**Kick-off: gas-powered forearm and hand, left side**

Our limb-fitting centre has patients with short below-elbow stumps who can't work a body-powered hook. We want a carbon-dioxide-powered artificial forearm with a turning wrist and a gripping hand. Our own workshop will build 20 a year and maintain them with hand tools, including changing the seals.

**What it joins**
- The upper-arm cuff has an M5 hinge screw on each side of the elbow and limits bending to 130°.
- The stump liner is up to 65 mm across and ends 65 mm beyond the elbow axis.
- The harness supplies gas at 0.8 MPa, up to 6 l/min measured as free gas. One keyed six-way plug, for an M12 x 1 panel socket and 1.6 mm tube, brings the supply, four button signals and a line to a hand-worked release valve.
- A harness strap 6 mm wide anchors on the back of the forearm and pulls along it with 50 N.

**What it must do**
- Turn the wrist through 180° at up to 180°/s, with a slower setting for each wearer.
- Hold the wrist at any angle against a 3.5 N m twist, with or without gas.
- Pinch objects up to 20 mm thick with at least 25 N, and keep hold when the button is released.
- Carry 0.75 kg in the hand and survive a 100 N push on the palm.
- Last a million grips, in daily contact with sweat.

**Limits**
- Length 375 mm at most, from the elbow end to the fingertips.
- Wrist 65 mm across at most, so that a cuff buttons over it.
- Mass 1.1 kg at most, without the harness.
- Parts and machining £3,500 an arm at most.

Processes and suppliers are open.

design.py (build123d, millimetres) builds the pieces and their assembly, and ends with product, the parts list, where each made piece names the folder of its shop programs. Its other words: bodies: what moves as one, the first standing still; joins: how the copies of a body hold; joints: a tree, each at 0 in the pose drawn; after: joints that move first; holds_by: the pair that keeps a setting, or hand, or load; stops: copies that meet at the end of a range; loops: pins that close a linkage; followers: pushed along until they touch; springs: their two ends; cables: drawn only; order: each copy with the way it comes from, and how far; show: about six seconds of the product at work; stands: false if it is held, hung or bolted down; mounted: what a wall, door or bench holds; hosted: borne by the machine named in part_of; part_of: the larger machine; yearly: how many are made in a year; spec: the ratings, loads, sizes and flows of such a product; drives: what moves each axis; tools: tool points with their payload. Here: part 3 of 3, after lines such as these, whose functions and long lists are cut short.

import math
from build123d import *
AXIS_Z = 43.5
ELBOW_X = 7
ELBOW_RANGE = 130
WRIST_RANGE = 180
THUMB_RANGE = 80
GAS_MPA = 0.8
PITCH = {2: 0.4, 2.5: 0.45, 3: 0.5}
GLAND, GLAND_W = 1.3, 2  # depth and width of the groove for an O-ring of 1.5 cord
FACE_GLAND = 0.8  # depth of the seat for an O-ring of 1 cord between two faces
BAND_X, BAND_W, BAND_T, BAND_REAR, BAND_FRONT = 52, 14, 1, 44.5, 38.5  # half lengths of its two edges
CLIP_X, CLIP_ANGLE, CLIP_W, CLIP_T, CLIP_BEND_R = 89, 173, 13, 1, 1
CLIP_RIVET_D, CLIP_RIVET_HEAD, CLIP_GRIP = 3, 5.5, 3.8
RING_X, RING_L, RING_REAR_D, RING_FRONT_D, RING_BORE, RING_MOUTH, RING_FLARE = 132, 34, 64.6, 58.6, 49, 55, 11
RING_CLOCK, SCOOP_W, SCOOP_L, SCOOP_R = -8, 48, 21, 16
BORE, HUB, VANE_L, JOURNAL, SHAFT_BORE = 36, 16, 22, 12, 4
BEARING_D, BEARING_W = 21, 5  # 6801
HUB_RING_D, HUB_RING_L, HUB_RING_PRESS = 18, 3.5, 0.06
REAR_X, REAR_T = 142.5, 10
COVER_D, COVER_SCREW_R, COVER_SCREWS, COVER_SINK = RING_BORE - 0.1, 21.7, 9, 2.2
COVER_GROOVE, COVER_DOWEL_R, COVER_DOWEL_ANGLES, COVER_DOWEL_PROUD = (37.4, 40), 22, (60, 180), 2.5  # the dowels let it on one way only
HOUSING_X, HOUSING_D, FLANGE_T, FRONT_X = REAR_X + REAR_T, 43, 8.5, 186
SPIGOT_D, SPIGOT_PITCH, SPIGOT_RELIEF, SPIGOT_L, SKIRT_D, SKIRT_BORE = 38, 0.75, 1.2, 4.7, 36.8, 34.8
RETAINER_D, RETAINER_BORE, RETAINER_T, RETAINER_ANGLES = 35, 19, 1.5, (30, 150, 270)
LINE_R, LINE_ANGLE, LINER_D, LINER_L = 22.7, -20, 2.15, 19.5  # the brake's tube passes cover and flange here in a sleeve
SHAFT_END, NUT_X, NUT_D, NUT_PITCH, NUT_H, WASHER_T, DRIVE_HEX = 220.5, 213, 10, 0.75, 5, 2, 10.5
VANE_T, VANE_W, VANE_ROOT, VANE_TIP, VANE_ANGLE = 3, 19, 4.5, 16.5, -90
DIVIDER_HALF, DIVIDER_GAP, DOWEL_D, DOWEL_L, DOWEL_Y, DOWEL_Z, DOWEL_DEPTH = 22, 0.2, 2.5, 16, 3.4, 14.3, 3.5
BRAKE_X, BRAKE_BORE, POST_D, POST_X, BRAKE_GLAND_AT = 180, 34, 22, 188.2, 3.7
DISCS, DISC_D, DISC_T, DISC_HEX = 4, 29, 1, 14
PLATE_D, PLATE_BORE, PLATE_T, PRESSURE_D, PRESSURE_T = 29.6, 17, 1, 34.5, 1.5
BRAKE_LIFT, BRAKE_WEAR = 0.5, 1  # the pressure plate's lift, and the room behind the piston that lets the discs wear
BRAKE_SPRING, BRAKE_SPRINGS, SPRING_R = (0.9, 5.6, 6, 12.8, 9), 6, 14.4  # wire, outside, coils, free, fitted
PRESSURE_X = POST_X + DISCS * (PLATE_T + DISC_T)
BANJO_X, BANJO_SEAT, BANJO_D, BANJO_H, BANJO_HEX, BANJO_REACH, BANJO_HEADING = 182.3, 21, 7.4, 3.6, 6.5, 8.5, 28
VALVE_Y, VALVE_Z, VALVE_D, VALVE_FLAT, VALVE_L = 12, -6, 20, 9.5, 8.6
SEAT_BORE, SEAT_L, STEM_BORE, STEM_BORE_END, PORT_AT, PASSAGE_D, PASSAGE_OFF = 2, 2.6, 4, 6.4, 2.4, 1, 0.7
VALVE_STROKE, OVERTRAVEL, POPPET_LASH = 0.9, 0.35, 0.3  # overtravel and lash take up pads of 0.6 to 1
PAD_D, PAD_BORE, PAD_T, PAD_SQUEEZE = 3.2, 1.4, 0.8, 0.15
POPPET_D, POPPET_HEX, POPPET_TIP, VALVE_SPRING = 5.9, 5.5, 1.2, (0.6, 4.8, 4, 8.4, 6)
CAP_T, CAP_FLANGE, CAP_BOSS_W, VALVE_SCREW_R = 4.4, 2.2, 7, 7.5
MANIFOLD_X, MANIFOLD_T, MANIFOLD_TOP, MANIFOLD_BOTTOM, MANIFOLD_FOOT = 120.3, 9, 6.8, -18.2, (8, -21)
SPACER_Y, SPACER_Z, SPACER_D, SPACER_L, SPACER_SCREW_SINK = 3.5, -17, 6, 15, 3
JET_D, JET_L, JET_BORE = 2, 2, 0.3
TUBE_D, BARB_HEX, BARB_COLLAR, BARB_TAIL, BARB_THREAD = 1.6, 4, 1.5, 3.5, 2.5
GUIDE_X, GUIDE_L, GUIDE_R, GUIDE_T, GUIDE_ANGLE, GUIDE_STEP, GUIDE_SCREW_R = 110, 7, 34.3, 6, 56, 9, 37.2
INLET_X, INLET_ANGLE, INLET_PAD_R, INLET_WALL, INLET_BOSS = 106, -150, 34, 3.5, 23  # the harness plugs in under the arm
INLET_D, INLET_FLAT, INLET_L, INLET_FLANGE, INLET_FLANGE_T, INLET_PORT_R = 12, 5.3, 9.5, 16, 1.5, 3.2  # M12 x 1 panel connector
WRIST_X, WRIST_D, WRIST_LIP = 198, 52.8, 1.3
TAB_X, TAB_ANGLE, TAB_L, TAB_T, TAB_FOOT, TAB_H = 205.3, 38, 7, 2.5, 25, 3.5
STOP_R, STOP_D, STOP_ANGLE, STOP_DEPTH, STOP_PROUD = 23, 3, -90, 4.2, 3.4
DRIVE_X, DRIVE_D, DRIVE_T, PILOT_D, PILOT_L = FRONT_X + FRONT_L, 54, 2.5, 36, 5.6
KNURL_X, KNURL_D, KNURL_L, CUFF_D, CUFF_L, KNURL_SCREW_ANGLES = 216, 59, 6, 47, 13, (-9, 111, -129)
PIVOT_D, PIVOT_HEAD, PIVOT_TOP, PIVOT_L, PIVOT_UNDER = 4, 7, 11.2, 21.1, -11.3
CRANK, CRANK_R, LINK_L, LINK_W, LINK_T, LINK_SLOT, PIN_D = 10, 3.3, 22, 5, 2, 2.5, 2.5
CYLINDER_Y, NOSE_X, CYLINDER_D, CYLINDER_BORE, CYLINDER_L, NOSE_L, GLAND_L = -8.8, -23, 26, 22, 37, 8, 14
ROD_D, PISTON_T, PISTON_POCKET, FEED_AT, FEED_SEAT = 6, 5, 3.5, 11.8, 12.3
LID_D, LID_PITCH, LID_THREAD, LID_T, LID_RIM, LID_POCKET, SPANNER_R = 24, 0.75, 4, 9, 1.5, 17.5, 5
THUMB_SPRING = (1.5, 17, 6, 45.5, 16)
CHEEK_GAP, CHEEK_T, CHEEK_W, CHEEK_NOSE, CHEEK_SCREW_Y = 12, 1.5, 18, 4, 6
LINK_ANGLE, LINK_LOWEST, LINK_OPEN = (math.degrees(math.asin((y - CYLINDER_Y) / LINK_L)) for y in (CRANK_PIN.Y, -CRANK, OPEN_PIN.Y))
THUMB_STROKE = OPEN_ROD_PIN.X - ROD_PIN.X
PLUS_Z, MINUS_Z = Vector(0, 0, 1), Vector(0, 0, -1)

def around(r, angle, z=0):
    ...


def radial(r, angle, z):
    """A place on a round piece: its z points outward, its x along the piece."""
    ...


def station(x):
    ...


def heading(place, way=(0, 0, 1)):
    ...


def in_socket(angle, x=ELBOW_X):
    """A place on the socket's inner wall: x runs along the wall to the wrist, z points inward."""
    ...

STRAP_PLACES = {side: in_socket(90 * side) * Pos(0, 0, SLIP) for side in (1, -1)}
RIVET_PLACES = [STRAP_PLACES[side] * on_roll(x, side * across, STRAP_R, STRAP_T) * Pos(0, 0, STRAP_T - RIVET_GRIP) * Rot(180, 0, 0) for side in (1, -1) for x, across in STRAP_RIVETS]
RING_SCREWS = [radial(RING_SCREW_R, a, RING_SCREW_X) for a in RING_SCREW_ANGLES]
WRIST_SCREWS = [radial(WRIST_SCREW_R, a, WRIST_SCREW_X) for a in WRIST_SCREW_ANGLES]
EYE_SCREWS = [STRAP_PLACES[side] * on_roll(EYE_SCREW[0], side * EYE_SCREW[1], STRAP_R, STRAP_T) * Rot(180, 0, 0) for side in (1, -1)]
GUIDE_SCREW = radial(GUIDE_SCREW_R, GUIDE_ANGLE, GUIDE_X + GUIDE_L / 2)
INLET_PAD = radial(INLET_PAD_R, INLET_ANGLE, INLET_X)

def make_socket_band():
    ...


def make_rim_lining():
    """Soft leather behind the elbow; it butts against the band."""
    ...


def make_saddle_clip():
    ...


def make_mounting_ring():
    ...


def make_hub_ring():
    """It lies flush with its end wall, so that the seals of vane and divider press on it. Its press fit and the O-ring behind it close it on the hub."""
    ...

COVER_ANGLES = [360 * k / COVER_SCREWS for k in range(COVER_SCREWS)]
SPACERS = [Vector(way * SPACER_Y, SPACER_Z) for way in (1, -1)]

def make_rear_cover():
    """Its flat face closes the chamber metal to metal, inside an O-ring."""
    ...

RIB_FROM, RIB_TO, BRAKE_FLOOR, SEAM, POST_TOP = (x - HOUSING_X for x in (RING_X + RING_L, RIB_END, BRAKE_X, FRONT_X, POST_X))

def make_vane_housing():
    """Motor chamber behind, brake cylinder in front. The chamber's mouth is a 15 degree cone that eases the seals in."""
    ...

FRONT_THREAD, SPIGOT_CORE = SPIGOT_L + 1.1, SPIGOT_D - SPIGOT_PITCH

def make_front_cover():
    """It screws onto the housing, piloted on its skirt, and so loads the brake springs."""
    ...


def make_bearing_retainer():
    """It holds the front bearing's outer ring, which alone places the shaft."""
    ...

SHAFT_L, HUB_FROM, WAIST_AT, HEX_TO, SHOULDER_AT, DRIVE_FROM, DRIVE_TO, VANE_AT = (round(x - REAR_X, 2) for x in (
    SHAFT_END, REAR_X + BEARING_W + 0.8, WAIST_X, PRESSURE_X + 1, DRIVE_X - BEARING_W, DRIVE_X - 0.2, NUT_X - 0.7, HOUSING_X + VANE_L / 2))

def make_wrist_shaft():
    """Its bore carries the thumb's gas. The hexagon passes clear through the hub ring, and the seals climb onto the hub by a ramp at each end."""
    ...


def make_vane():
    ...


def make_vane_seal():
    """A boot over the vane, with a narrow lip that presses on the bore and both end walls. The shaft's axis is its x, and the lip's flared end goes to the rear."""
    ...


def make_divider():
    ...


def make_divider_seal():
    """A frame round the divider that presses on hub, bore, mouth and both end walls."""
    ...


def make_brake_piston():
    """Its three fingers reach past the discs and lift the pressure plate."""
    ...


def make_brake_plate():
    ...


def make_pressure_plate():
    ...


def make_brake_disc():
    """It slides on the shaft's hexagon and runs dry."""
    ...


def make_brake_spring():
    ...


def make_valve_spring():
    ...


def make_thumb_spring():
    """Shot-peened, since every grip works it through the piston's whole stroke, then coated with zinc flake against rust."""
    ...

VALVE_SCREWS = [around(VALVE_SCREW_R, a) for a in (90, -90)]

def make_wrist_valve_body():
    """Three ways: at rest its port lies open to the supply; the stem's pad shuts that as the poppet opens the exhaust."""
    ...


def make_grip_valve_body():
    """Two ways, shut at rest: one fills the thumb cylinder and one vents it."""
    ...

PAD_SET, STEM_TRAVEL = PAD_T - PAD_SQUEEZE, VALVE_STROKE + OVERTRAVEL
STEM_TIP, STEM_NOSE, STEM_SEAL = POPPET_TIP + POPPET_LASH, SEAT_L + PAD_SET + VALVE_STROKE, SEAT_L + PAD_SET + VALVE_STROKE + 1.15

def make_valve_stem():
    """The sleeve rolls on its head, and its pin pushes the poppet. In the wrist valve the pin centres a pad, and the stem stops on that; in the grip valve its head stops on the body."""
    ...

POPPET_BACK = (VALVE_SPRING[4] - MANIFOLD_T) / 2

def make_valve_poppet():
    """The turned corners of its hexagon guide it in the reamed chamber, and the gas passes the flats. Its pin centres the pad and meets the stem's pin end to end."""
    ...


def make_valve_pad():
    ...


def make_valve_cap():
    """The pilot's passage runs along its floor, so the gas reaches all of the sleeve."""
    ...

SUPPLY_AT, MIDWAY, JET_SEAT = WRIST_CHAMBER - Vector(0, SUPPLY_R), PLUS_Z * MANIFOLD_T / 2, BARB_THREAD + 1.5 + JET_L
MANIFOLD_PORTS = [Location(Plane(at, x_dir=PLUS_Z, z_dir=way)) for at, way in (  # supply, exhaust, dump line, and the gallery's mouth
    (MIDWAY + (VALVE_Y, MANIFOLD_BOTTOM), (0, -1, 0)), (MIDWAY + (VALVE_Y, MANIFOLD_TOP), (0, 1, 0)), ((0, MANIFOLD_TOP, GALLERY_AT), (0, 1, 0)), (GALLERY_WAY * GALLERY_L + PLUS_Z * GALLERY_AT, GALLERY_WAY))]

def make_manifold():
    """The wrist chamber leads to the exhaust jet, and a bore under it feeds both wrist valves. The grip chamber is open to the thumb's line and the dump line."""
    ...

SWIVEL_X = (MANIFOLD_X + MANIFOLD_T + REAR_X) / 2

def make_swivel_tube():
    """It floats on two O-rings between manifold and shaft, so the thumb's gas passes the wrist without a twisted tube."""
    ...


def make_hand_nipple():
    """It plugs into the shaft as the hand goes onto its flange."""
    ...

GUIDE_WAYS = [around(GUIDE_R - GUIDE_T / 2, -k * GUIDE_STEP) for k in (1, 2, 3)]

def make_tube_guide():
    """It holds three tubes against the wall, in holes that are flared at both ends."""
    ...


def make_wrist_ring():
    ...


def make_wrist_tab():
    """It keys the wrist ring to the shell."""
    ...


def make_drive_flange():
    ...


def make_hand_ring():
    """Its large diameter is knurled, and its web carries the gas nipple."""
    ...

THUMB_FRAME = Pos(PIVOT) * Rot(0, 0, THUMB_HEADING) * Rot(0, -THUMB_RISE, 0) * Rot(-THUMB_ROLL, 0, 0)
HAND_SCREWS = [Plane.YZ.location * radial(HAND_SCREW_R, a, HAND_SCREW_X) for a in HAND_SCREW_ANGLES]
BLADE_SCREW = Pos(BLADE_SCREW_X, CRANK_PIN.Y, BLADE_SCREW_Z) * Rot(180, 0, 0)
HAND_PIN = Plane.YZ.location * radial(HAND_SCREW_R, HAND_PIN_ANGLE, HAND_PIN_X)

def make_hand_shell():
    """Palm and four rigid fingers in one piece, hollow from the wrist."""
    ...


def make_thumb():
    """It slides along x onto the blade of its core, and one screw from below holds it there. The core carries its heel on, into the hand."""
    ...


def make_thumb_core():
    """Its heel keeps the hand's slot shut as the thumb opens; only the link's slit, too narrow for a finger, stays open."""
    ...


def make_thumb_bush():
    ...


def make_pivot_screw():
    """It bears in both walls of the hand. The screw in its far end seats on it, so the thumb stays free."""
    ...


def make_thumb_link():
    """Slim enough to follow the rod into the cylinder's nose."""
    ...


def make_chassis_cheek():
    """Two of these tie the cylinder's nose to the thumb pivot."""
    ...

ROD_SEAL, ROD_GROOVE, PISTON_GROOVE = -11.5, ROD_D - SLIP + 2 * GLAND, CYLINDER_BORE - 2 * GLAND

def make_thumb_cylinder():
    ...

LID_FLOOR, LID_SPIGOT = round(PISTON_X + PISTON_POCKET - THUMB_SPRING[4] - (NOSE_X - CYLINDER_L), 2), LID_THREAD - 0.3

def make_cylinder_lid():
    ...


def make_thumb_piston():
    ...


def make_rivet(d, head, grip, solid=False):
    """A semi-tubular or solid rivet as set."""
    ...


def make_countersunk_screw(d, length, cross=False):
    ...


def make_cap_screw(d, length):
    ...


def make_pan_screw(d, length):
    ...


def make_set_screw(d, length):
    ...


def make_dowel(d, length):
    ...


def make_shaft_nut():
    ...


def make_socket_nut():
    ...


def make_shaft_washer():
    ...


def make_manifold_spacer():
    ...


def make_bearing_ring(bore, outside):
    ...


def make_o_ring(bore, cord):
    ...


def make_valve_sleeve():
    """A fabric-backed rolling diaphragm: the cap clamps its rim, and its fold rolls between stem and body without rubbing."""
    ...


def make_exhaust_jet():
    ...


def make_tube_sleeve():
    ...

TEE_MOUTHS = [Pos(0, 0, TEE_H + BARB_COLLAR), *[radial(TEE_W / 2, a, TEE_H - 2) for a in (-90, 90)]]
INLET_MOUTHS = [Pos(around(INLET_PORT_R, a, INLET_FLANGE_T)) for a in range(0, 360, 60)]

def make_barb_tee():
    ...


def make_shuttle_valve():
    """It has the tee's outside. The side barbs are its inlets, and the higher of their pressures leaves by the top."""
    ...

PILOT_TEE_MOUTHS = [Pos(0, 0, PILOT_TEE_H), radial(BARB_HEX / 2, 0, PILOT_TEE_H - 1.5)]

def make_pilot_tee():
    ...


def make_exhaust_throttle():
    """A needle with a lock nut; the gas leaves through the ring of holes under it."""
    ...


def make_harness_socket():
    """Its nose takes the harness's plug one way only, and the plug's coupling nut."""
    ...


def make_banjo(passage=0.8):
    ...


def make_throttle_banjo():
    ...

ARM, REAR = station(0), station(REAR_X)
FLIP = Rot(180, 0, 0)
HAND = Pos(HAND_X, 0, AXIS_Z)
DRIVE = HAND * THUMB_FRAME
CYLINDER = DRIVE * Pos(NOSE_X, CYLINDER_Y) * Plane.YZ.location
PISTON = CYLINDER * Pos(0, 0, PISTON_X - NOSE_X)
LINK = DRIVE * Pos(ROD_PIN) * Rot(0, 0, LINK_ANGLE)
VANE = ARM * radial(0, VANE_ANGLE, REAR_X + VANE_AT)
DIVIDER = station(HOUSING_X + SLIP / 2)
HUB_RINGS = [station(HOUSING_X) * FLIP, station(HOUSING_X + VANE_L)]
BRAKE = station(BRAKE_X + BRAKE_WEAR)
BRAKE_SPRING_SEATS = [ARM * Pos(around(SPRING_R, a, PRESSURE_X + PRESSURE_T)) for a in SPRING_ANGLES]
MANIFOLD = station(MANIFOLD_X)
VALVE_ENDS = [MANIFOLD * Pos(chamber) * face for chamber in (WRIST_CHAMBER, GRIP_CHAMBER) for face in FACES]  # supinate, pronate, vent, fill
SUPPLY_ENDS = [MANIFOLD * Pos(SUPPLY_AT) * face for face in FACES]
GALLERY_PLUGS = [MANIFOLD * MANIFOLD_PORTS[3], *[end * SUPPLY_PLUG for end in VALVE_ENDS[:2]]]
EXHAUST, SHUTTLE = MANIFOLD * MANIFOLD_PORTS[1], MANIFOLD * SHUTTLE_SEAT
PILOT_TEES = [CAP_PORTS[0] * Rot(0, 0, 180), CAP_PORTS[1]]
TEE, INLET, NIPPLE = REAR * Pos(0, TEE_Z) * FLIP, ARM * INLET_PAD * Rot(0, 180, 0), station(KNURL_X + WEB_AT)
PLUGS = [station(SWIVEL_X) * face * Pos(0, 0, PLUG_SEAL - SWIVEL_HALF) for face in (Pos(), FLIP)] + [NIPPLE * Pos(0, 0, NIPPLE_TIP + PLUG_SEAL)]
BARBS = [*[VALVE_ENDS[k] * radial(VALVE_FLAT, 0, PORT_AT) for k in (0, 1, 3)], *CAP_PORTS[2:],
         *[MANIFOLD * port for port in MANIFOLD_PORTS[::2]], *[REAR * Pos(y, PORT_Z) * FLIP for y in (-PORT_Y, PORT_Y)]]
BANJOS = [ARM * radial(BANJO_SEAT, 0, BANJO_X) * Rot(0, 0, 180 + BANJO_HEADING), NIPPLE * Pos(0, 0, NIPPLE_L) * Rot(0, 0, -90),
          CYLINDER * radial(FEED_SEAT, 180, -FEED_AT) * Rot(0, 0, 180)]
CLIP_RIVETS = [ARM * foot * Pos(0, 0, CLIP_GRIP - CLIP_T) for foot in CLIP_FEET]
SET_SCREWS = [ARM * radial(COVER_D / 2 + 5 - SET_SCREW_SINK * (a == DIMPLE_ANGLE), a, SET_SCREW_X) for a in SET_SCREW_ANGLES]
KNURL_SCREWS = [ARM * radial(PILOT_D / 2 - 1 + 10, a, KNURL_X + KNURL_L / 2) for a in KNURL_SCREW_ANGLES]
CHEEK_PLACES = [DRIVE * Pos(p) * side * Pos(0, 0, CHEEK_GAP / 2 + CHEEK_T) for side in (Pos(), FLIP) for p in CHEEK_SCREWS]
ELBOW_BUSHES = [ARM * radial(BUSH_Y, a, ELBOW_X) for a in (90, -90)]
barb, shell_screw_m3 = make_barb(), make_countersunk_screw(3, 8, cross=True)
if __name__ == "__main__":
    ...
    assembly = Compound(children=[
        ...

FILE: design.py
        *[ARM * place * make_pan_screw(2, 3) for place in EYE_SCREWS],  # Eye screw
        ARM * in_socket(180, BAND_X) * make_socket_band(),  # Socket band-1
        ARM * in_socket(180, BAND_X) * make_rim_lining(),  # Rim lining-1
        station(CLIP_X) * Rot(0, 0, -CLIP_ANGLE) * make_saddle_clip(),  # Saddle clip-1
        *[place * make_rivet(CLIP_RIVET_D, CLIP_RIVET_HEAD, CLIP_GRIP, solid=True) for place in CLIP_RIVETS],  # Clip rivet
        station(RING_X) * Rot(0, 0, -RING_CLOCK) * make_mounting_ring(),  # Mounting ring-1
        *[ARM * place * shell_screw_m3 for place in RING_SCREWS + WRIST_SCREWS],  # Shell screw
        *[place * make_set_screw(3, 5) for place in SET_SCREWS],  # Ring set screw
        REAR * make_rear_cover(),  # Rear cover-1
        *[REAR * Pos(around(COVER_SCREW_R, a, COVER_SINK)) * FLIP * make_cap_screw(2, 12) for a in COVER_ANGLES],  # Cover screw
        *[station(HOUSING_X - COVER_DOWEL_PROUD) * Pos(around(COVER_DOWEL_R, a)) * make_dowel(DOWEL_D, 6) for a in COVER_DOWEL_ANGLES],  # Cover dowel
        station(HOUSING_X - FACE_GLAND / 2) * make_o_ring(38, 1),  # Cover seal-1
        *[place * make_hub_ring() for place in HUB_RINGS],  # Hub ring
        *[place * Pos(0, 0, HUB_RING_L / 2) * make_o_ring(HUB_RING_D, 1.5) for place in HUB_RINGS],  # Hub seal
        station(HOUSING_X) * make_vane_housing(),  # Vane housing-1
        REAR * Pos(around(LINE_R, LINE_ANGLE, -0.5)) * make_tube_sleeve(),  # Tube sleeve-1
        DIVIDER * make_divider(),  # Divider-1
        *[station(HOUSING_X + VANE_L + DOWEL_DEPTH - DOWEL_L) * Pos(y, DOWEL_Z) * make_dowel(DOWEL_D, DOWEL_L) for y in (DOWEL_Y, -DOWEL_Y)],  # Divider dowel
        DIVIDER * make_divider_seal(),  # Divider seal-1
        REAR * make_wrist_shaft(),  # Wrist shaft-1
        VANE * Pos(0, 0, VANE_ROOT) * make_vane(),  # Vane-1
        VANE * make_vane_seal(),  # Vane seal-1
        *[station(x) * make_bearing_ring(15.3, BEARING_D) for x in (REAR_X, DRIVE_X - BEARING_W)],  # Bearing outer ring
        *[station(x) * make_bearing_ring(JOURNAL, 14.9) for x in (REAR_X, DRIVE_X - BEARING_W)],  # Bearing inner ring
        BRAKE * make_brake_piston(),  # Brake piston-1
        BRAKE * Pos(0, 0, BRAKE_GLAND_AT + GLAND_W / 2) * make_o_ring(31, 1.5),  # Outer brake seal-1
        BRAKE * Pos(0, 0, BRAKE_GLAND_AT + GLAND_W / 2) * make_o_ring(POST_D, 1.5),  # Inner brake seal-1
        *[station(POST_X + k * (PLATE_T + DISC_T)) * make_brake_plate() for k in range(DISCS)],  # Brake plate
        *[station(POST_X + PLATE_T + k * (PLATE_T + DISC_T)) * make_brake_disc() for k in range(DISCS)],  # Brake disc
        station(PRESSURE_X) * make_pressure_plate(),  # Pressure plate-1
        *[place * make_brake_spring() for place in BRAKE_SPRING_SEATS],  # Brake spring
        station(FRONT_X) * make_front_cover(),  # Front cover-1
        station(DRIVE_X) * make_bearing_retainer(),  # Bearing retainer-1
        *[ARM * Pos(around(SPRING_R, a, DRIVE_X + RETAINER_T)) * make_countersunk_screw(2, 8) for a in RETAINER_ANGLES],  # Retainer screw
        *[place * make_banjo() for place in BANJOS[:2]],  # Banjo
        MANIFOLD * make_manifold(),  # Manifold-1
        *[station(REAR_X - SPACER_L) * Pos(p) * make_manifold_spacer() for p in SPACERS],  # Manifold spacer
        *[station(MANIFOLD_X + SPACER_SCREW_SINK) * Pos(p) * FLIP * make_cap_screw(3, 25) for p in SPACERS],  # Manifold screw
        EXHAUST * Pos(0, 0, -JET_SEAT) * make_exhaust_jet(),  # Exhaust jet-1
        EXHAUST * make_exhaust_throttle(),  # Exhaust throttle-1
        SHUTTLE * make_shuttle_valve(),  # Shuttle valve-1
        *[place * make_set_screw(3, 3) for place in GALLERY_PLUGS],  # Gallery plug
        *[end * Pos(0, 0, -FACE_GLAND / 2) * make_o_ring(1.5, 1) for end in SUPPLY_ENDS],  # Supply seal
        *[end * Pos(0, 0, -FACE_GLAND / 2) * make_o_ring(6.5, 1) for end in VALVE_ENDS],  # Valve seal
        *[end * make_wrist_valve_body() for end in VALVE_ENDS[:2]],  # Wrist valve body
        *[end * make_grip_valve_body() for end in VALVE_ENDS[2:]],  # Grip valve body
        *[end * make_valve_poppet() for end in VALVE_ENDS],  # Valve poppet

        *[end * make_valve_stem() for end in VALVE_ENDS],  # Valve stem
        *[end * Pos(0, 0, z) * make_valve_pad() for z, ends in ((-PAD_SET, VALVE_ENDS), (STEM_NOSE - PAD_T, VALVE_ENDS[:2])) for end in ends],  # Valve pad
        *[end * Pos(0, 0, STEM_SEAL) * make_o_ring(2.2, 1) for end in VALVE_ENDS],  # Stem seal
        *[end * make_valve_sleeve() for end in VALVE_ENDS],  # Valve sleeve
        *[end * Pos(0, 0, POPPET_BACK - VALVE_SPRING[4]) * make_valve_spring() for end in VALVE_ENDS[::2]],  # Valve spring
        *[end * Pos(0, 0, VALVE_L) * make_valve_cap() for end in VALVE_ENDS],  # Valve cap
        *[end * Pos(p + PLUS_Z * (VALVE_L + CAP_FLANGE)) * make_cap_screw(2, 14) for end in VALVE_ENDS for p in VALVE_SCREWS],  # Valve screw
        station(SWIVEL_X) * make_swivel_tube(),  # Swivel tube-1
        NIPPLE * make_hand_nipple(),  # Hand nipple-1
        *[place * make_o_ring(2.5, 1.5) for place in PLUGS],  # Plug seal
        station(GUIDE_X) * Rot(0, 0, -GUIDE_ANGLE) * make_tube_guide(),  # Tube guide-1
        ARM * GUIDE_SCREW * make_countersunk_screw(2, 8),  # Guide screw-1
        INLET * make_harness_socket(),  # Harness socket-1
        ARM * INLET_PAD * Pos(0, 0, INLET_WALL) * make_socket_nut(),  # Socket nut-1
        *[place * barb for place in BARBS],  # Barb
        *[place * make_pilot_tee() for place in PILOT_TEES],  # Pilot tee
        TEE * make_barb_tee(),  # Barb tee-1
        station(WRIST_X) * make_wrist_ring(),  # Wrist ring-1
        ARM * radial(TAB_FOOT + TAB_H / 2, TAB_ANGLE, TAB_X) * Rot(90, 0, 0) * Pos(0, 0, -TAB_T / 2) * make_wrist_tab(),  # Wrist tab-1
        station(DRIVE_X) * make_drive_flange(),  # Drive flange-1
        station(NUT_X) * make_shaft_washer(),  # Shaft washer-1
        station(NUT_X + WASHER_T) * make_shaft_nut(),  # Shaft nut-1
        ARM * Pos(around(STOP_R, STOP_ANGLE, KNURL_X + STOP_PROUD - 10)) * make_dowel(STOP_D, 10),  # Stop pin-1
        station(KNURL_X) * make_hand_ring(),  # Hand ring-1
        *[place * make_set_screw(2.5, 10) for place in KNURL_SCREWS],  # Hand set screw
        HAND * make_hand_shell(),  # Hand shell-1
        *[HAND * place * make_countersunk_screw(2.5, 6) for place in [*HAND_SCREWS, THUMB_FRAME * Pos(0, 0, PIVOT_UNDER) * FLIP, THUMB_FRAME * BLADE_SCREW]],  # Hand screw
        HAND * HAND_PIN * FLIP * make_dowel(2, 6),  # Hand pin-1
        CYLINDER * make_thumb_cylinder(),  # Thumb cylinder-1
        BANJOS[2] * make_throttle_banjo(),  # Throttle banjo-1
        CYLINDER * Pos(0, 0, ROD_SEAL + 1) * make_o_ring(ROD_D, 1.5),  # Rod seal-1
        CYLINDER * Pos(0, 0, -CYLINDER_L) * make_cylinder_lid(),  # Cylinder lid-1
        PISTON * make_thumb_piston(),  # Thumb piston-1
        PISTON * Pos(0, 0, PISTON_T / 2) * make_o_ring(19, 1.5),  # Piston seal-1
        PISTON * Pos(0, 0, PISTON_POCKET - THUMB_SPRING[4]) * make_thumb_spring(),  # Thumb spring-1
        *[DRIVE * Pos(0, 0, z) * make_chassis_cheek() for z in (CHEEK_GAP / 2, -CHEEK_GAP / 2 - CHEEK_T)],  # Chassis cheek
        *[place * make_pan_screw(2, 5) for place in CHEEK_PLACES],  # Cheek screw
        LINK * Pos(0, 0, -LINK_T / 2) * make_thumb_link(),  # Thumb link-1
        LINK * Pos(0, 0, -2.5) * make_dowel(PIN_D, 5),  # Link pin-1
        LINK * Pos(LINK_L, 0, -5) * make_dowel(PIN_D, 10),  # Crank pin-1
        DRIVE * make_thumb_core(),  # Thumb core-1
        DRIVE * FLIP * make_thumb_bush(),  # Thumb bush-1
        DRIVE * make_thumb(),  # Thumb-1
        DRIVE * Pos(0, 0, PIVOT_TOP) * Rot(0, 0, 10) * make_pivot_screw(),  # Pivot screw-1
    ])


# ---------------------------------------------------------------- the product

def each(name, last, first=1):
    return [f"{name}-{n}" for n in range(first, last + 1)]


def one(*names):
    return [f"{name}-1" for name in names]


def spot(place, z=0):
    return list((place * Pos(0, 0, z)).position)


def thread(d, pitch, start, end, male=True):
    return {"male": male, "d": d, "pitch": pitch, "from": [0, 0, start], "to": [0, 0, end]}


def bought(name, material, finish, grams, *threads):
    return {"bought": name, "material": material, "finish": finish, "grams": grams, **({"threads": list(threads)} if threads else {})}


def put(names, way, travel):
    return {"put": [names] if isinstance(names, str) else names, "from": list(way), "travel": travel}


def inward(names, places, travel):
    """One step for each screw or rivet, which comes in along its own axis."""
    return [put(name, heading(place), travel) for name, place in zip(names, places)]


def straight(at, start, end):
    """A gas line's run along the arm."""
    return [(x, at.X, at.Y) for x in (start, end)]


def tube(colour, start, bends, end):
    """A gas line from one barb to another, by way of points in the forearm's frame."""
    points = [start.position, *[Vector(x, y, z + AXIS_Z) for x, y, z in bends], end.position]
    legs = [(b - a).normalized() for a, b in zip(points, points[1:])]
    ways = [heading(start), *[FRONT if FRONT in pair else sum(pair, Vector()).normalized() for pair in zip(legs, legs[1:])], -heading(end)]
    return {"d": TUBE_D, "finish": f"{colour} plastic", "through": [["hand" if p.X > NUT_X else "forearm", list(p), list(way)] for p, way in zip(points, ways)]}


ALLOY, STAINLESS, FREE_STAINLESS, BRASS = "aluminium 6061-T6", "stainless steel 304", "stainless steel 303", "brass C360"
BRIGHT = {"material": ALLOY, "finish": "aluminium"}
DULL_STEEL, NITRILE = "#857c6e steel", {"material": "rubber NBR", "finish": "black rubber"}
HARD_ALLOY = {"material": ALLOY, "finish": "#a39e94 anodised aluminium"}
MADE = {
    "Forearm shell": {"material": "PA12", "finish": "#e3bfa0 paint", "inside": "#c9a40a paint"},
    "Hand shell": {"material": "PA12", "finish": "#e2bb9c paint"},
    "Thumb": {"material": "PA12", "finish": "#c9a578 paint"},
    "Socket band": {"material": "leather", "finish": "#1e1e1e leather"},
    "Rim lining": {"material": "leather", "finish": "#d9b394 leather"},
    "Saddle clip": {"material": STAINLESS, "finish": DULL_STEEL},
    **dict.fromkeys(("Outer strap", "Inner strap"), {"material": STAINLESS, "finish": DULL_STEEL}),
    **dict.fromkeys(("Divider", "Brake piston"), BRIGHT),
    **dict.fromkeys(("Mounting ring", "Bearing retainer", "Tube guide", "Wrist ring", "Thumb core", "Rear cover", "Manifold", "Wrist valve body", "Grip valve body", "Valve cap"),
                    {"material": ALLOY, "finish": "#d4d5d6 anodised aluminium"}),
    "Vane housing": {**HARD_ALLOY, "threads": [thread(SPIGOT_D, SPIGOT_PITCH, SEAM + SPIGOT_RELIEF, SEAM + SPIGOT_L)]},
    "Wrist shaft": {**HARD_ALLOY, "material": "aluminium 7075-T6", "threads": [thread(NUT_D, NUT_PITCH, DRIVE_TO + 1.2, SHAFT_L)]},
    "Hand ring": {"material": ALLOY, "finish": "#7d7b78 anodised aluminium"},
    "Front cover": {"material": ALLOY, "finish": "#35332e anodised aluminium", "threads": [thread(SPIGOT_D, SPIGOT_PITCH, 0, FRONT_THREAD, False)]},
    "Drive flange": {"material": ALLOY, "finish": "#35332e anodised aluminium"},
    "Thumb cylinder": {**HARD_ALLOY, "threads": [thread(LID_D, LID_PITCH, -CYLINDER_L, LID_THREAD - CYLINDER_L, False)]},
    "Cylinder lid": {"material": ALLOY, "finish": "#d4d5d6 anodised aluminium", "threads": [thread(LID_D, LID_PITCH, 1.2, LID_SPIGOT)]},
    **dict.fromkeys(("Vane", "Thumb piston"), {"material": FREE_STAINLESS, "finish": "stainless steel"}),
    "Pivot screw": {"material": FREE_STAINLESS, "finish": DULL_STEEL},
    **dict.fromkeys(("Chassis cheek", "Brake plate", "Pressure plate"), {"material": STAINLESS, "finish": "stainless steel"}),
    "Brake disc": {"material": "phenolic laminate", "finish": "#6b4226 plastic"},
    "Hub ring": {"material": "PTFE", "finish": "white plastic"},
    "Valve spring": {"material": STAINLESS, "finish": "stainless steel"},
    **dict.fromkeys(("Valve stem", "Valve poppet", "Hand nipple", "Wrist tab"), {"material": BRASS, "finish": "brass"}),
    "Swivel tube": {"material": FREE_STAINLESS, "finish": "stainless steel"},
    "Elbow bush": {"material": "phosphor bronze", "finish": "#857c6e bronze"},
    **dict.fromkeys(("Thumb bush", "Thumb link"), {"material": "phosphor bronze", "finish": "bronze"}),
    **dict.fromkeys(("Thumb spring", "Brake spring"), {"material": "spring steel", "finish": "steel"}),
    **dict.fromkeys(("Vane seal", "Divider seal", "Valve pad"), NITRILE)}

CATALOGUE = {
    "Ring set screw": "ISO4026 M3x5", "Gallery plug": "ISO4026 M3x3", "Hand set screw": "ISO4026 M2.5x10", "Cover screw": "ISO4762 M2x12", "Valve screw": "ISO4762 M2x14", "Manifold screw": "ISO4762 M3x25",
    "Cheek screw": "ISO7045 M2x5", "Eye screw": "ISO7045 M2x3", "Shaft nut": "ISO4035 M10x0.75", "Shaft washer": "ISO7089 M10",
    "Divider dowel": "ISO2338 2.5x16", "Cover dowel": "ISO2338 2.5x6", "Stop pin": "ISO2338 3x10", "Hand pin": "ISO2338 2x6", "Link pin": "ISO2338 2.5x5", "Crank pin": "ISO2338 2.5x10",
    "Bearing outer ring": "BEARING 6801", "Bearing inner ring": "BEARING 6801",
    "Cover seal": "ORING 38x1", "Hub seal": "ORING 18x1.5", "Outer brake seal": "ORING 31x1.5", "Inner brake seal": "ORING 22x1.5", "Supply seal": "ORING 1.5x1", "Valve seal": "ORING 6.5x1",
    "Stem seal": "ORING 2.2x1", "Plug seal": "ORING 2.5x1.5", "Rod seal": "ORING 6x1.5", "Piston seal": "ORING 19x1.5"}
BOUGHT = {
    **{name: {"bought": size} for name, size in CATALOGUE.items()},
    "Strap rivet": {**bought("semi-tubular rivet 4 x 8, oval head, stainless", STAINLESS, DULL_STEEL, 0.9), "set": True},
    "Clip rivet": {**bought("solid rivet 3 x 5.5, oval head, stainless", STAINLESS, "stainless steel", 0.4), "set": True},
    "Shell screw": bought("countersunk screw ISO 7046 M3 x 8, cross recess", STAINLESS, DULL_STEEL, 0.5, thread(3, PITCH[3], -1.65, -8)),
    "Hand screw": bought("countersunk screw ISO 2009 M2.5 x 6, slotted", STAINLESS, DULL_STEEL, 0.3, thread(2.5, PITCH[2.5], -1.4, -6)),
    **dict.fromkeys(("Guide screw", "Retainer screw"), bought("countersunk screw ISO 2009 M2 x 8, slotted", STAINLESS, DULL_STEEL, 0.2, thread(2, PITCH[2], -1.15, -8))),
    "Valve sleeve": bought("rolling diaphragm, top hat, bore 10, piston 7, nitrile on polyester 0.4, 10 bar", "rubber NBR", "black rubber", 0.1),
    "Manifold spacer": bought("aluminium round spacer M3 x 15, plain, outside 6", "aluminium", "plain aluminium", 0.82),
    "Harness socket": bought("keyed six-way panel socket for 1.6 tube, M12 x 1, 10 bar", "brass", "nickel", 7.5, thread(INLET_D, 1, 0, -INLET_L)),
    "Socket nut": bought("hex lock nut M12x1, 15 across flats, 2.5 high", "brass", "nickel", 1.9, thread(INLET_D, 1, 0, 2.5, False)),
    "Tube sleeve": bought("nylon sleeving 2.15 x 1.7, cut to length", "PA6", "black plastic", 0.03),
    "Exhaust jet": bought("orifice insert 2 x 2, jet 0.3", "brass", "brass", 0.05),
    "Exhaust throttle": bought("miniature exhaust needle valve M3 with lock nut and sealing washer, 10 bar", "brass", "nickel", 1.2, thread(3, PITCH[3], 0, -BARB_THREAD)),
    "Shuttle valve": bought("miniature shuttle valve with three barbs for 1.6 tube and an M3 mounting stud, 10 bar", "brass", "nickel", 2.4, thread(3, PITCH[3], 0, -BARB_THREAD)),
    "Pilot tee": bought("miniature adjustable run tee M3 with sealing washer, for 1.6 tube, 10 bar", "brass", "nickel", 0.7, thread(3, PITCH[3], 0, -BARB_THREAD)),
    "Barb tee": bought("miniature junction block with three barbs for 1.6 tube and an M3 mounting stud, 10 bar", "brass", "nickel", 2.4, thread(3, PITCH[3], 0, -BARB_THREAD)),
    "Throttle banjo": bought("miniature one-way banjo restrictor M3, jet 0.3 inward, free outward, with sealing washer, for 1.6 tube, 10 bar", "brass", "nickel", 2, thread(3, PITCH[3], 0, -2.8)),
    "Barb": bought("miniature barb fitting M3 with sealing washer, for 1.6 tube, 10 bar", "brass", "nickel", 0.3, thread(3, PITCH[3], 0, -BARB_THREAD)),
    "Banjo": bought("miniature banjo fitting M3 with sealing washer, for 1.6 tube, 10 bar", "brass", "nickel", 2, thread(3, PITCH[3], 0, -2.8))}

VALVES = ("supinate", "pronate", "vent", "fill")
VALVE_BODIES = each("Wrist valve body", 2) + each("Grip valve body", 2)
STEM_SEALS = [[f"Stem seal-{n}", *[f"Valve pad-{n + 4}"] * (n < 3)] for n in range(1, 5)]
STROKES = dict(zip(VALVES, (VALVE_STROKE, VALVE_STROKE, STEM_TRAVEL, STEM_TRAVEL)))
ENDS = list(zip(range(1, 5), VALVES, VALVE_ENDS, VALVE_BODIES))  # number, name, place, body
SHAFT_GROUP = [*one("Wrist shaft", "Vane", "Vane seal", "Drive flange", "Shaft washer", "Shaft nut", "Stop pin"), *each("Brake disc", DISCS), *each("Bearing inner ring", 2)]
HAND_GROUP = [*one("Hand ring", "Hand nipple", "Hand shell", "Hand pin", "Thumb cylinder", "Rod seal", "Cylinder lid", "Thumb spring", "Pivot screw", "Throttle banjo"), "Plug seal-3", "Banjo-2",
              *each("Hand set screw", 3), *each("Hand screw", 3), *each("Chassis cheek", 2), *each("Cheek screw", 4)]
FOREARM = [*one("Forearm shell", "Outer strap", "Inner strap", "Socket band", "Rim lining", "Saddle clip", "Mounting ring", "Rear cover", "Cover seal", "Tube sleeve", "Vane housing", "Divider", "Divider seal",
                "Front cover", "Bearing retainer", "Banjo", "Manifold", "Exhaust jet", "Exhaust throttle", "Shuttle valve", "Swivel tube", "Barb tee", "Tube guide", "Guide screw", "Harness socket", "Socket nut",
                "Wrist ring", "Wrist tab"),
           *[copy for name in ("Eye screw", "Clip rivet", "Cover dowel", "Hub ring", "Hub seal", "Divider dowel", "Bearing outer ring", "Manifold spacer", "Manifold screw", "Supply seal", "Valve spring", "Plug seal",
                               "Pilot tee") for copy in each(name, 2)],
           *each("Strap rivet", len(RIVET_PLACES)), *each("Shell screw", 8), *each("Ring set screw", 3), *each("Cover screw", COVER_SCREWS), *each("Brake plate", DISCS), *each("Brake spring", BRAKE_SPRINGS),
           *each("Retainer screw", 3), *each("Gallery plug", 3), *VALVE_BODIES, *each("Valve seal", 4), *each("Valve sleeve", 4), *each("Valve cap", 4), *each("Valve screw", 8), *each("Barb", len(BARBS))]

# Medium threadlocker, which a hand tool undoes, on what turns or shakes; it also seals the jet and the galleries' plugs.
LOCKED = {"Wrist shaft-1": one("Shaft nut"), "Pivot screw-1": ["Hand screw-3"], "Thumb cylinder-1": each("Cheek screw", 4) + one("Cylinder lid"), "Wrist ring-1": each("Shell screw", 8, 5),
          "Mounting ring-1": each("Ring set screw", 3) + each("Shell screw", 4), "Hand ring-1": each("Hand set screw", 3) + each("Hand screw", 2), "Vane housing-1": one("Front cover"),
          "Manifold-1": one("Exhaust jet", "Gallery plug", "Shuttle valve"), "Wrist valve body-1": ["Gallery plug-2"], "Wrist valve body-2": ["Gallery plug-3"]}

FRONT, BACK, TOP = Vector(1, 0, 0), Vector(-1, 0, 0), Vector(0, 0, 1)
ROD_WAY, PIVOT_WAY = heading(CYLINDER), heading(DRIVE)
TIPS = [place * Pos(0, 0, BARB_COLLAR + BARB_TAIL) for place in BARBS]
(SUPINATE_PORT, PRONATE_PORT, FILL_PORT), GRIP_PILOTS, (SUPPLY_PORT, DUMP_PORT), MOTOR_PORTS = TIPS[:3], TIPS[3:5], TIPS[5:7], TIPS[7:]
TEE_PORTS, SHUTTLE_PORTS, INLET_PORTS, SUPINATE_PILOT, PRONATE_PILOT = ([place * mouth * Pos(0, 0, BARB_TAIL) for mouth in mouths] for place, mouths in (
    (TEE, TEE_MOUTHS), (SHUTTLE, TEE_MOUTHS), (INLET, INLET_MOUTHS), *[(tee, PILOT_TEE_MOUTHS) for tee in PILOT_TEES]))
BRAKE_PORT, HAND_PORT, THUMB_PORT = (place * Pos(BANJO_REACH, 0, BANJO_H / 2) * Rot(0, 90, 0) for place in BANJOS)
GUIDED = [straight(way.rotate(Axis.Z, -GUIDE_ANGLE), GUIDE_X - 2, GUIDE_X + GUIDE_L + 2) for way in GUIDE_WAYS]
VIOLET, BLUE, GREEN, SLATE, RED = "#6b4a86", "#2767b0", "#1f7a5c", "#2a2a2e", "#9c2f2c"
VANE_TORQUE, VANE_DRAG = GAS_MPA * VANE_L * (BORE**2 - HUB**2) / 8 / 1000, 0.6  # N m; the drag of the seals is an estimate
PISTON_FORCE, PISTON_DRAG, SPRING_FORCE = GAS_MPA * math.pi / 4 * (CYLINDER_BORE**2 - ROD_D**2), 22, 68  # N, with the thumb shut


def group(name, first, *steps):
    """What is built aside, on its first piece."""
    return {"group": name, "steps": [{"put": [first]}, *steps]}


def valve_steps(n, name, end, body):
    out, port_barb = heading(end), {1: ["Barb-1"], 2: ["Barb-2"], 4: ["Barb-3"]}.get(n, [])
    plug, pilot = ([put(f"Gallery plug-{n + 1}", -TOP, 8)], f"Pilot tee-{n}") if n < 3 else ([], f"Barb-{n + 1}")
    return [group(f"{name} poppet", f"Valve poppet-{n}", put(f"Valve pad-{n}", out, 8)), put(f"@{name} poppet", out, 10), put(f"Valve seal-{n}", out, 8),
            group(f"{name} body", body, *plug, *[put(barb, TOP, 8) for barb in port_barb], group(f"{name} stem", f"Valve stem-{n}", *[put(seal, -out, 6) for seal in STEM_SEALS[n - 1]]),
                  put(f"@{name} stem", out, 10), put(f"Valve sleeve-{n}", out, 8)), put(f"@{name} body", out, 10),
            group(f"{name} cap", f"Valve cap-{n}", put(pilot, TOP, 8)), put(f"@{name} cap", out, 8), put(each("Valve screw", 2 * n, 2 * n - 1), out, 18)]


VALVE_BLOCK = group(
    "valve block", "Manifold-1", put("Shuttle valve-1", TOP, 8), put("Exhaust jet-1", TOP, 10),
    *inward(["Barb-6", "Exhaust throttle-1", "Barb-7", "Gallery plug-1"], [MANIFOLD * port for port in MANIFOLD_PORTS], 8),
    put("Supply seal-2", BACK, 5), put("Supply seal-1", FRONT, 5), put(each("Valve spring", 2), FRONT, 12), *[step for end in ENDS for step in valve_steps(*end)])
ROTATOR_STEPS = [
    {"put": ["Vane housing-1"]}, put("Hub seal-2", BACK, 30), put("Hub ring-2", BACK, 30), put(each("Divider dowel", 2), BACK, 30), put(each("Cover dowel", 2), BACK, 8),
    group("divider", "Divider-1", put("Divider seal-1", -TOP, 12)), put("@divider", BACK, 30),
    group("rotor", "Wrist shaft-1", put("Vane-1", heading(VANE), 10), put("Vane seal-1", heading(VANE), 15)), put("@rotor", BACK, 70),
    group("rear cover", "Rear cover-1", put("Hub seal-1", FRONT, 8), put("Hub ring-1", FRONT, 8), put("Cover seal-1", FRONT, 8)), put("@rear cover", BACK, 20),
    put(each("Cover screw", COVER_SCREWS), BACK, 20), put("Tube sleeve-1", BACK, 25), put(one("Bearing outer ring", "Bearing inner ring"), BACK, 12),
    group("brake piston", "Brake piston-1", put("Outer brake seal-1", BACK, 10), put("Inner brake seal-1", BACK, 10)), put("@brake piston", FRONT, 45),
    *[put(f"{piece}-{n}", FRONT, 35) for n in range(1, DISCS + 1) for piece in ("Brake plate", "Brake disc")], put("Pressure plate-1", FRONT, 30),
    group("front cover", "Front cover-1", put(each("Brake spring", BRAKE_SPRINGS), BACK, 22)), put("@front cover", FRONT, 35),
    put(["Bearing outer ring-2", "Bearing inner ring-2"], FRONT, 22), put("Bearing retainer-1", FRONT, 15), put(each("Retainer screw", 3), FRONT, 12),
    put("Banjo-1", TOP, 10), put(each("Barb", 9, 8), BACK, 8), put("Barb tee-1", BACK, 8), put("Mounting ring-1", BACK, 40), *inward(each("Ring set screw", 3), SET_SCREWS, 12),
    group("swivel", "Swivel tube-1", put("Plug seal-1", BACK, 5), put("Plug seal-2", FRONT, 5)), put("@swivel", BACK, 10), put(each("Manifold spacer", 2), BACK, 10),
    VALVE_BLOCK, put("@valve block", BACK, 25), put(each("Manifold screw", 2), BACK, 35)]
THUMB_DRIVE_STEPS = [
    {"put": ["Thumb cylinder-1"]}, put("Rod seal-1", ROD_WAY, 15), put("Throttle banjo-1", heading(BANJOS[2]), 8),
    group("piston", "Thumb piston-1", put("Piston seal-1", -ROD_WAY, 8), put("Thumb link-1", ROD_WAY, 10), put("Link pin-1", PIVOT_WAY, 8)),
    put("@piston", -ROD_WAY, 65), put("Thumb spring-1", -ROD_WAY, 18), put("Cylinder lid-1", -ROD_WAY, 12),
    group("crank", "Thumb core-1", put("Thumb bush-1", PIVOT_WAY, 14)), put("@crank", ROD_WAY, 20), put("Crank pin-1", PIVOT_WAY, 14),
    put("Chassis cheek-1", PIVOT_WAY, 10), put("Chassis cheek-2", -PIVOT_WAY, 10), *inward(each("Cheek screw", 4), CHEEK_PLACES, 8)]
HAND_STEPS = [
    {"put": ["Hand shell-1"]}, {"group": "thumb drive", "steps": THUMB_DRIVE_STEPS}, put("@thumb drive", -ROD_WAY, 110), put("Thumb-1", ROD_WAY, 40),
    put("Pivot screw-1", PIVOT_WAY, 25), put("Hand screw-3", -PIVOT_WAY, 12), put("Hand screw-4", -PIVOT_WAY, 12),
    group("hand ring", "Hand ring-1", put("Hand nipple-1", BACK, 12), put("Plug seal-3", BACK, 6), put("Banjo-2", FRONT, 15)), put("@hand ring", BACK, 40),
    *inward(one("Hand pin") + each("Hand screw", 2), [HAND_PIN, *HAND_SCREWS], 12)]
ORDER = [
    {"put": ["Forearm shell-1"]}, put("Outer strap-1", heading(ARM * STRAP_PLACES[1]), 12), put("Inner strap-1", heading(ARM * STRAP_PLACES[-1]), 12),
    *inward(each("Strap rivet", 6) + each("Eye screw", 2), [ARM * place for place in RIVET_PLACES + EYE_SCREWS], 12), put("Socket band-1", BACK, 70), put("Rim lining-1", BACK, 60),
    {"group": "rotator", "steps": ROTATOR_STEPS}, put("@rotator", BACK, 220), *inward(each("Shell screw", 4), [ARM * place for place in RING_SCREWS], 12),
    put("Tube guide-1", BACK, 120), put("Guide screw-1", heading(ARM * GUIDE_SCREW), 12),
    {"put": ["Harness socket-1"], "path": [list(heading(INLET) * (INLET_L + 0.3)), list(BACK * 120)]}, put("Socket nut-1", -heading(INLET), 10),
    put("Saddle clip-1", BACK, 90), *inward(each("Clip rivet", 2), CLIP_RIVETS, 10),
    put("Wrist ring-1", FRONT, 25), put("Wrist tab-1", heading(ARM * radial(1, TAB_ANGLE, 0)), 10), *inward(each("Shell screw", 8, 5), [ARM * place for place in WRIST_SCREWS], 12),
    group("flange", "Drive flange-1", put("Stop pin-1", FRONT, 12)), put("@flange", FRONT, 20), put("Shaft washer-1", FRONT, 12), put("Shaft nut-1", FRONT, 12),
    {"group": "hand", "steps": HAND_STEPS}, put("@hand", FRONT, 20), *inward(each("Hand set screw", 3), KNURL_SCREWS, 15),
    *[put(name, -heading(place), 10) for name, place in zip(each("Elbow bush", 2), ELBOW_BUSHES)]]

product = {
    "name": "Gas-powered prosthetic forearm and hand",
    "yearly": 20,
    "pieces": {**{name: {"folder": name.lower().replace(" ", "_"), **words} for name, words in MADE.items()}, **BOUGHT},
    "bodies": {"cuff": each("Elbow bush", 2), "forearm": FOREARM, "hand": SHAFT_GROUP + HAND_GROUP,
               "pressure plate": one("Pressure plate"), "brake piston": one("Brake piston", "Outer brake seal", "Inner brake seal"),
               **{f"{name} stem": [f"Valve stem-{n}", *STEM_SEALS[n - 1]] for n, name, *_ in ENDS}, **{f"{name} poppet": [f"Valve poppet-{n}", f"Valve pad-{n}"] for n, name, *_ in ENDS},
               "piston": one("Thumb piston", "Piston seal", "Link pin"), "link": one("Thumb link"), "thumb": [*one("Thumb core", "Thumb bush", "Crank pin", "Thumb"), "Hand screw-4"]},
    "joins": [
        ["Socket band-1", "Forearm shell-1", "glue"], ["Rim lining-1", "Forearm shell-1", "glue"], ["Wrist tab-1", "Wrist ring-1", "glue"], ["Vane-1", "Wrist shaft-1", "glue"],
        ["Tube sleeve-1", "Vane housing-1", "glue"], *[[pad, host, "glue"] for pad, host in zip(each("Valve pad", 6), each("Valve poppet", 4) + each("Valve stem", 2))],
        *[[piece, host, "glue"] for host, pieces in LOCKED.items() for piece in pieces],  # threadlocker
        ["Stop pin-1", "Drive flange-1", "press"], ["Hand pin-1", "Hand ring-1", "press"], ["Hand nipple-1", "Hand ring-1", "press"], ["Thumb bush-1", "Thumb core-1", "press"],
        ["Hub ring-1", "Rear cover-1", "press"], *[[piece, "Vane housing-1", "press"] for piece in ["Hub ring-2", *each("Divider dowel", 2), *each("Cover dowel", 2)]],
        ["Bearing outer ring-1", "Rear cover-1", "press"], ["Bearing outer ring-2", "Front cover-1", "press"], ["Bearing inner ring-2", "Wrist shaft-1", "press"],
        ["Link pin-1", "Thumb piston-1", "press"], ["Crank pin-1", "Thumb core-1", "press"]],
    "joints": [
        {"name": "elbow", "type": "hinge", "on": "cuff", "moves": "forearm", "at": spot(station(ELBOW_X)), "axis": [0, -1, 0], "range": [0, ELBOW_RANGE], "hosted": True},
        {"name": "wrist", "type": "hinge", "on": "forearm", "moves": "hand", "at": spot(station(KNURL_X)), "axis": list(FRONT), "range": [0, WRIST_RANGE], "after": {"brake": BRAKE_LIFT}},
        {"name": "thumb", "type": "hinge", "on": "hand", "moves": "thumb", "at": spot(DRIVE), "axis": list(PIVOT_WAY), "range": [0, THUMB_RANGE]},
        {"name": "brake", "type": "slide", "on": "forearm", "moves": "pressure plate", "at": spot(station(PRESSURE_X)), "axis": list(FRONT), "range": [0, BRAKE_LIFT], "holds_by": "load"},
        {"name": "brake piston", "type": "slide", "on": "forearm", "moves": "brake piston", "at": spot(BRAKE), "axis": list(FRONT), "range": [0, BRAKE_LIFT], "holds_by": "load"},
        # Pilot gas pushes a stem in with 45 N, and its poppet's spring pushes both back with 9 N.
        *[{"name": f"{name} valve", "type": "slide", "on": "forearm", "moves": f"{name} stem", "at": spot(end, STEM_SEAL), "axis": list(-heading(end)), "range": [0, STROKES[name]], "holds_by": "load"}
          for _, name, end, _ in ENDS],
        *[{"name": f"{name} poppet", "type": "slide", "on": "forearm", "moves": f"{name} poppet", "at": spot(end), "axis": list(-heading(end)), "range": [0, STROKES[name] - POPPET_LASH]}
          for _, name, end, _ in ENDS],
        {"name": "piston", "type": "slide", "on": "hand", "moves": "piston", "at": spot(PISTON), "axis": list(ROD_WAY), "range": [0, round(THUMB_STROKE, 2)]},
        {"name": "link", "type": "hinge", "on": "piston", "moves": "link", "at": spot(LINK), "axis": list(PIVOT_WAY), "range": [round(a - LINK_ANGLE, 1) for a in (LINK_LOWEST, LINK_OPEN + 0.1)]}],
    "followers": [{"joint": "brake piston", "between": ["Brake piston-1", "Pressure plate-1"], "toward": 1},  # the gas keeps it against the plate
                  *[{"joint": f"{name} poppet", "between": [f"Valve poppet-{n}", f"Valve stem-{n}"], "toward": -1} for n, name, *_ in ENDS]],
    "loops": [{"between": ["link", "thumb"], "at": spot(LINK * Pos(LINK_L, 0)), "axis": list(PIVOT_WAY)}],
    "stops": [
        *[{"joint": "wrist", "at": at, "between": ["Stop pin-1", "Wrist ring-1"]} for at in (0, WRIST_RANGE)],
        {"joint": "brake", "at": 0, "between": ["Pressure plate-1", f"Brake disc-{DISCS}"]}, {"joint": "brake", "at": BRAKE_LIFT, "between": ["Pressure plate-1", "Front cover-1"]},
        *[stop for n, name, _, body in ENDS for stop in (
            {"joint": f"{name} valve", "at": 0, "between": [f"Valve stem-{n}", f"Valve sleeve-{n}"]},
            {"joint": f"{name} valve", "at": STROKES[name], "between": [f"Valve pad-{n + 4}" if n < 3 else f"Valve stem-{n}", body]},
            {"joint": f"{name} poppet", "at": 0, "between": [f"Valve pad-{n}", body]})],
        {"joint": "piston", "at": round(THUMB_STROKE, 2), "between": ["Thumb piston-1", "Thumb cylinder-1"]}, {"joint": "thumb", "at": 0, "between": ["Thumb-1", "Hand shell-1"]},
        {"joint": "thumb", "at": THUMB_RANGE, "between": ["Thumb-1", "Hand shell-1"]}],
    "springs": [
        *[{"copy": copy, "from": ["pressure plate", spot(seat)], "to": ["forearm", spot(seat, BRAKE_SPRING[4])]} for copy, seat in zip(each("Brake spring", BRAKE_SPRINGS), BRAKE_SPRING_SEATS)],
        *[{"copy": f"Valve spring-{k // 2 + 1}", "from": [f"{VALVES[k + 1]} poppet", spot(VALVE_ENDS[k + 1], POPPET_BACK)], "to": [f"{VALVES[k]} poppet", spot(VALVE_ENDS[k], POPPET_BACK)]} for k in (0, 2)],
        {"copy": "Thumb spring-1", "from": ["hand", spot(PISTON, PISTON_POCKET - THUMB_SPRING[4])], "to": ["piston", spot(PISTON, PISTON_POCKET)]}],
    # The brake holds 5.6 N m at any angle: 245 N on eight faces at radius 11.5, friction 0.25. Worn by 1 mm it has 180 N, and holds 4.1 N m without the seals' drag.
    "drives": [  # the peak is what the gas leaves after seals and return spring; the jets set the speeds
        {"joint": "wrist", "by": ["Vane housing-1", "Vane-1"], "rated": round(0.8 * (VANE_TORQUE - VANE_DRAG), 1), "peak": round(VANE_TORQUE - VANE_DRAG, 1), "speed": 180, "brake": True},
        {"joint": "piston", "by": ["Thumb cylinder-1", "Thumb piston-1"], "rated": round(0.8 * (PISTON_FORCE - PISTON_DRAG - SPRING_FORCE)), "peak": round(PISTON_FORCE - PISTON_DRAG - SPRING_FORCE), "speed": 45}],
    "tools": [{"on": "Hand shell-1", "at": spot(HAND * Pos(90, 10, 18)), "payload_kg": 0.75}],

    # One rail and no electrics: carbon dioxide at 0.8 MPa and up to 6 l/min. Bottle, regulator, filter, relief valve, shut-off, four pilot buttons and the dump valve are on the harness.
    # Its six lines come in by one keyed plug: supply, four pilots and the dump line. The tee shares the supply between the wrist valves and the fill valve.
    # A button puts full pressure on one rolling sleeve; let go, it vents the sleeve, and the spring shuts the poppet.
    # At rest the wrist valves keep both sides of the vane at full pressure. Pronate or supinate lets one side out through the exhaust jet, so the hand runs on a cushion of gas:
    # 9 cm3/s, or 180 degrees a second, whatever the load. The needle over the jet, which is reached through the window, slows it to suit the wearer.
    # The shuttle valve takes either wrist pilot straight to the brake, ahead of every jet: 0.8 MPa lifts it with 422 N against 277 N of springs before the vane starts.
    # The seals' drag, four times the payload's torque, holds the hand meanwhile. With the button let go, or without gas, the brake is on.
    # The fill and vent valves work the thumb cylinder through the swivel tube, the shaft and the hand nipple; with both shut the grip holds.
    # The dump valve vents the thumb cylinder by hand, with or without gas in the bottle.
    "cables": [
        tube(VIOLET, INLET_PORTS[2], [(105.5, -13.5, -8), (105.5, -14, -3), (103, -16, 16.5), *GUIDED[2], (124, 13.5, 25.5), (126, 2.5, 18)], TEE_PORTS[0]),
        tube(BLUE, INLET_PORTS[1], [(103, -13.5, -6.5), (105, -11.5, 8.5), (107.5, -1.5, 22.5), (101, 18, 24), *GUIDED[0], (126, 21, 21), (135, 15, 19.5)], SUPINATE_PILOT[0]),
        tube(BLUE, INLET_PORTS[3], [(106.5, -8.5, -17), (106.5, -8, -10.5), (104.5, -9.5, 7.5), *GUIDED[1], (127.5, 11.5, 27), (120.5, 2.5, 25), (110.5, 8.5, 19)], PRONATE_PILOT[0]),
        tube(GREEN, INLET_PORTS[0], [(105.5, -18, -8), (107, -19, -2), (110.5, -20, 4.5), (124, -20.5, 16)], GRIP_PILOTS[0]),
        tube(SLATE, INLET_PORTS[5], [(106, -21, -8), (105.5, -22, -5), (103.5, -26, 6.5), (106, -19.5, 16)], GRIP_PILOTS[1]),
        tube(VIOLET, INLET_PORTS[4], [(109.5, -13, -20), (112.5, -21.5, -12.5), (115, -23.5, -4.5), (117, -20.5, 5.5), (121, -7, 19)], DUMP_PORT),
        tube(SLATE, TEE_PORTS[2], [(134, 16, 11.5), (129.5, 23.5, 1.5), (126.5, 26, -13), (141, 10, -18.5), (138, 1, -26.5), (128, 7.5, -30.5)], SUPPLY_PORT),
        tube(RED, TEE_PORTS[1], [(134.5, -13.5, 16), (123, -13, 15.5)], FILL_PORT),
        tube(RED, SUPINATE_PORT, [(128.5, 8.5, 16), (125.5, -2, 14.5), (128.5, -6.5, 13.5)], MOTOR_PORTS[0]),
        tube(RED, PRONATE_PORT, [(120.5, 10.5, 14), (129, 6.5, 14.5)], MOTOR_PORTS[1]),
        tube(BLUE, SUPINATE_PILOT[1], [(138.5, -2.5, 9)], SHUTTLE_PORTS[2]),
        tube(BLUE, PRONATE_PILOT[1], [(111, -2, 9)], SHUTTLE_PORTS[1]),
        tube(RED, SHUTTLE_PORTS[0], [(129, -7, 23.5), *straight(around(LINE_R, LINE_ANGLE), REAR_X - 1.5, REAR_X + LINER_L + 2)], BRAKE_PORT),
        tube(RED, HAND_PORT, [(234, -1.5, -17), (257, -7, -14.5), (272, -18, -7), (265, -27, 4), (249, -19, 0), (245, -3.5, -8.5)], THUMB_PORT),  # 134 long, with its service loop
    ],
    "order": ORDER,  # the tubes go on through the window. The thumb's goes in with its drive, is pushed onto the hand ring's banjo 40 outside the wrist, and lies in a loop in the palm
    "show": [{"move": {"vent valve": STEM_TRAVEL, "thumb": THUMB_RANGE, "elbow": 25}, "seconds": 1}, {"move": {"vent valve": 0, "pronate valve": VALVE_STROKE, "brake": BRAKE_LIFT}, "seconds": 0.3},
             {"move": {"wrist": 165}, "seconds": 1.2}, {"move": {"pronate valve": 0, "brake": 0, "fill valve": STEM_TRAVEL}, "seconds": 0.3}, {"move": {"thumb": 0}, "seconds": 0.7},
             {"move": {"elbow": 80, "fill valve": 0, "supinate valve": VALVE_STROKE, "brake": BRAKE_LIFT}, "seconds": 1}, {"move": {"wrist": 0}, "seconds": 1.2},
             {"move": {"elbow": 0, "supinate valve": 0, "brake": 0}, "seconds": 1}],
    # The shell's bore is open. The stump lies in a closed liner, which the limb fitter makes to its cast and stitches to the rows of holes.
    "stands": False, "mounted": each("Elbow bush", 2), "part_of": "upper-arm cuff with its harness, gas bottle and stump liner",
    "spec": {"size": [342, None, None], "grams": 800,
             "work": [{"drive": "piston", "by": "fluid", "out": "thumb", "travel": THUMB_RANGE, "newtons": 1150, "rated": round(PISTON_FORCE)}],  # 1150 N mm is 25 N at the pad
             "loads": [{"in": "Vane housing-1", "bar": 10 * GAS_MPA}, {"in": "Thumb cylinder-1", "bar": 10 * GAS_MPA},
                       {"joint": "wrist", "newton_metres": 3.5}, {"on": "Hand shell-1", "newtons": 100, "way": [0, 0, -1], "at": spot(HAND * Pos(70, -10, -8))}],  # a twist and a push by the other hand
             "flows": [{"of": "carbon dioxide", "bar": 10 * GAS_MPA, "in": spot(inlet, -1), "out": spot(outlet, -1), "bore": JET_BORE,
                        "open": {f"{name} valve": STROKES[name] * pressed}, "shut": {f"{name} valve": STROKES[name] * (not pressed)}}
                       for name, pressed, inlet, outlet in (
                           ("pronate", False, SUPPLY_PORT, PRONATE_PORT), ("pronate", True, PRONATE_PORT, EXHAUST), ("supinate", False, SUPPLY_PORT, SUPINATE_PORT), ("supinate", True, SUPINATE_PORT, EXHAUST),
                           ("fill", True, FILL_PORT, HAND_PORT), ("vent", True, HAND_PORT, VALVE_ENDS[2] * radial(VALVE_FLAT, 0, PORT_AT)))]},
}
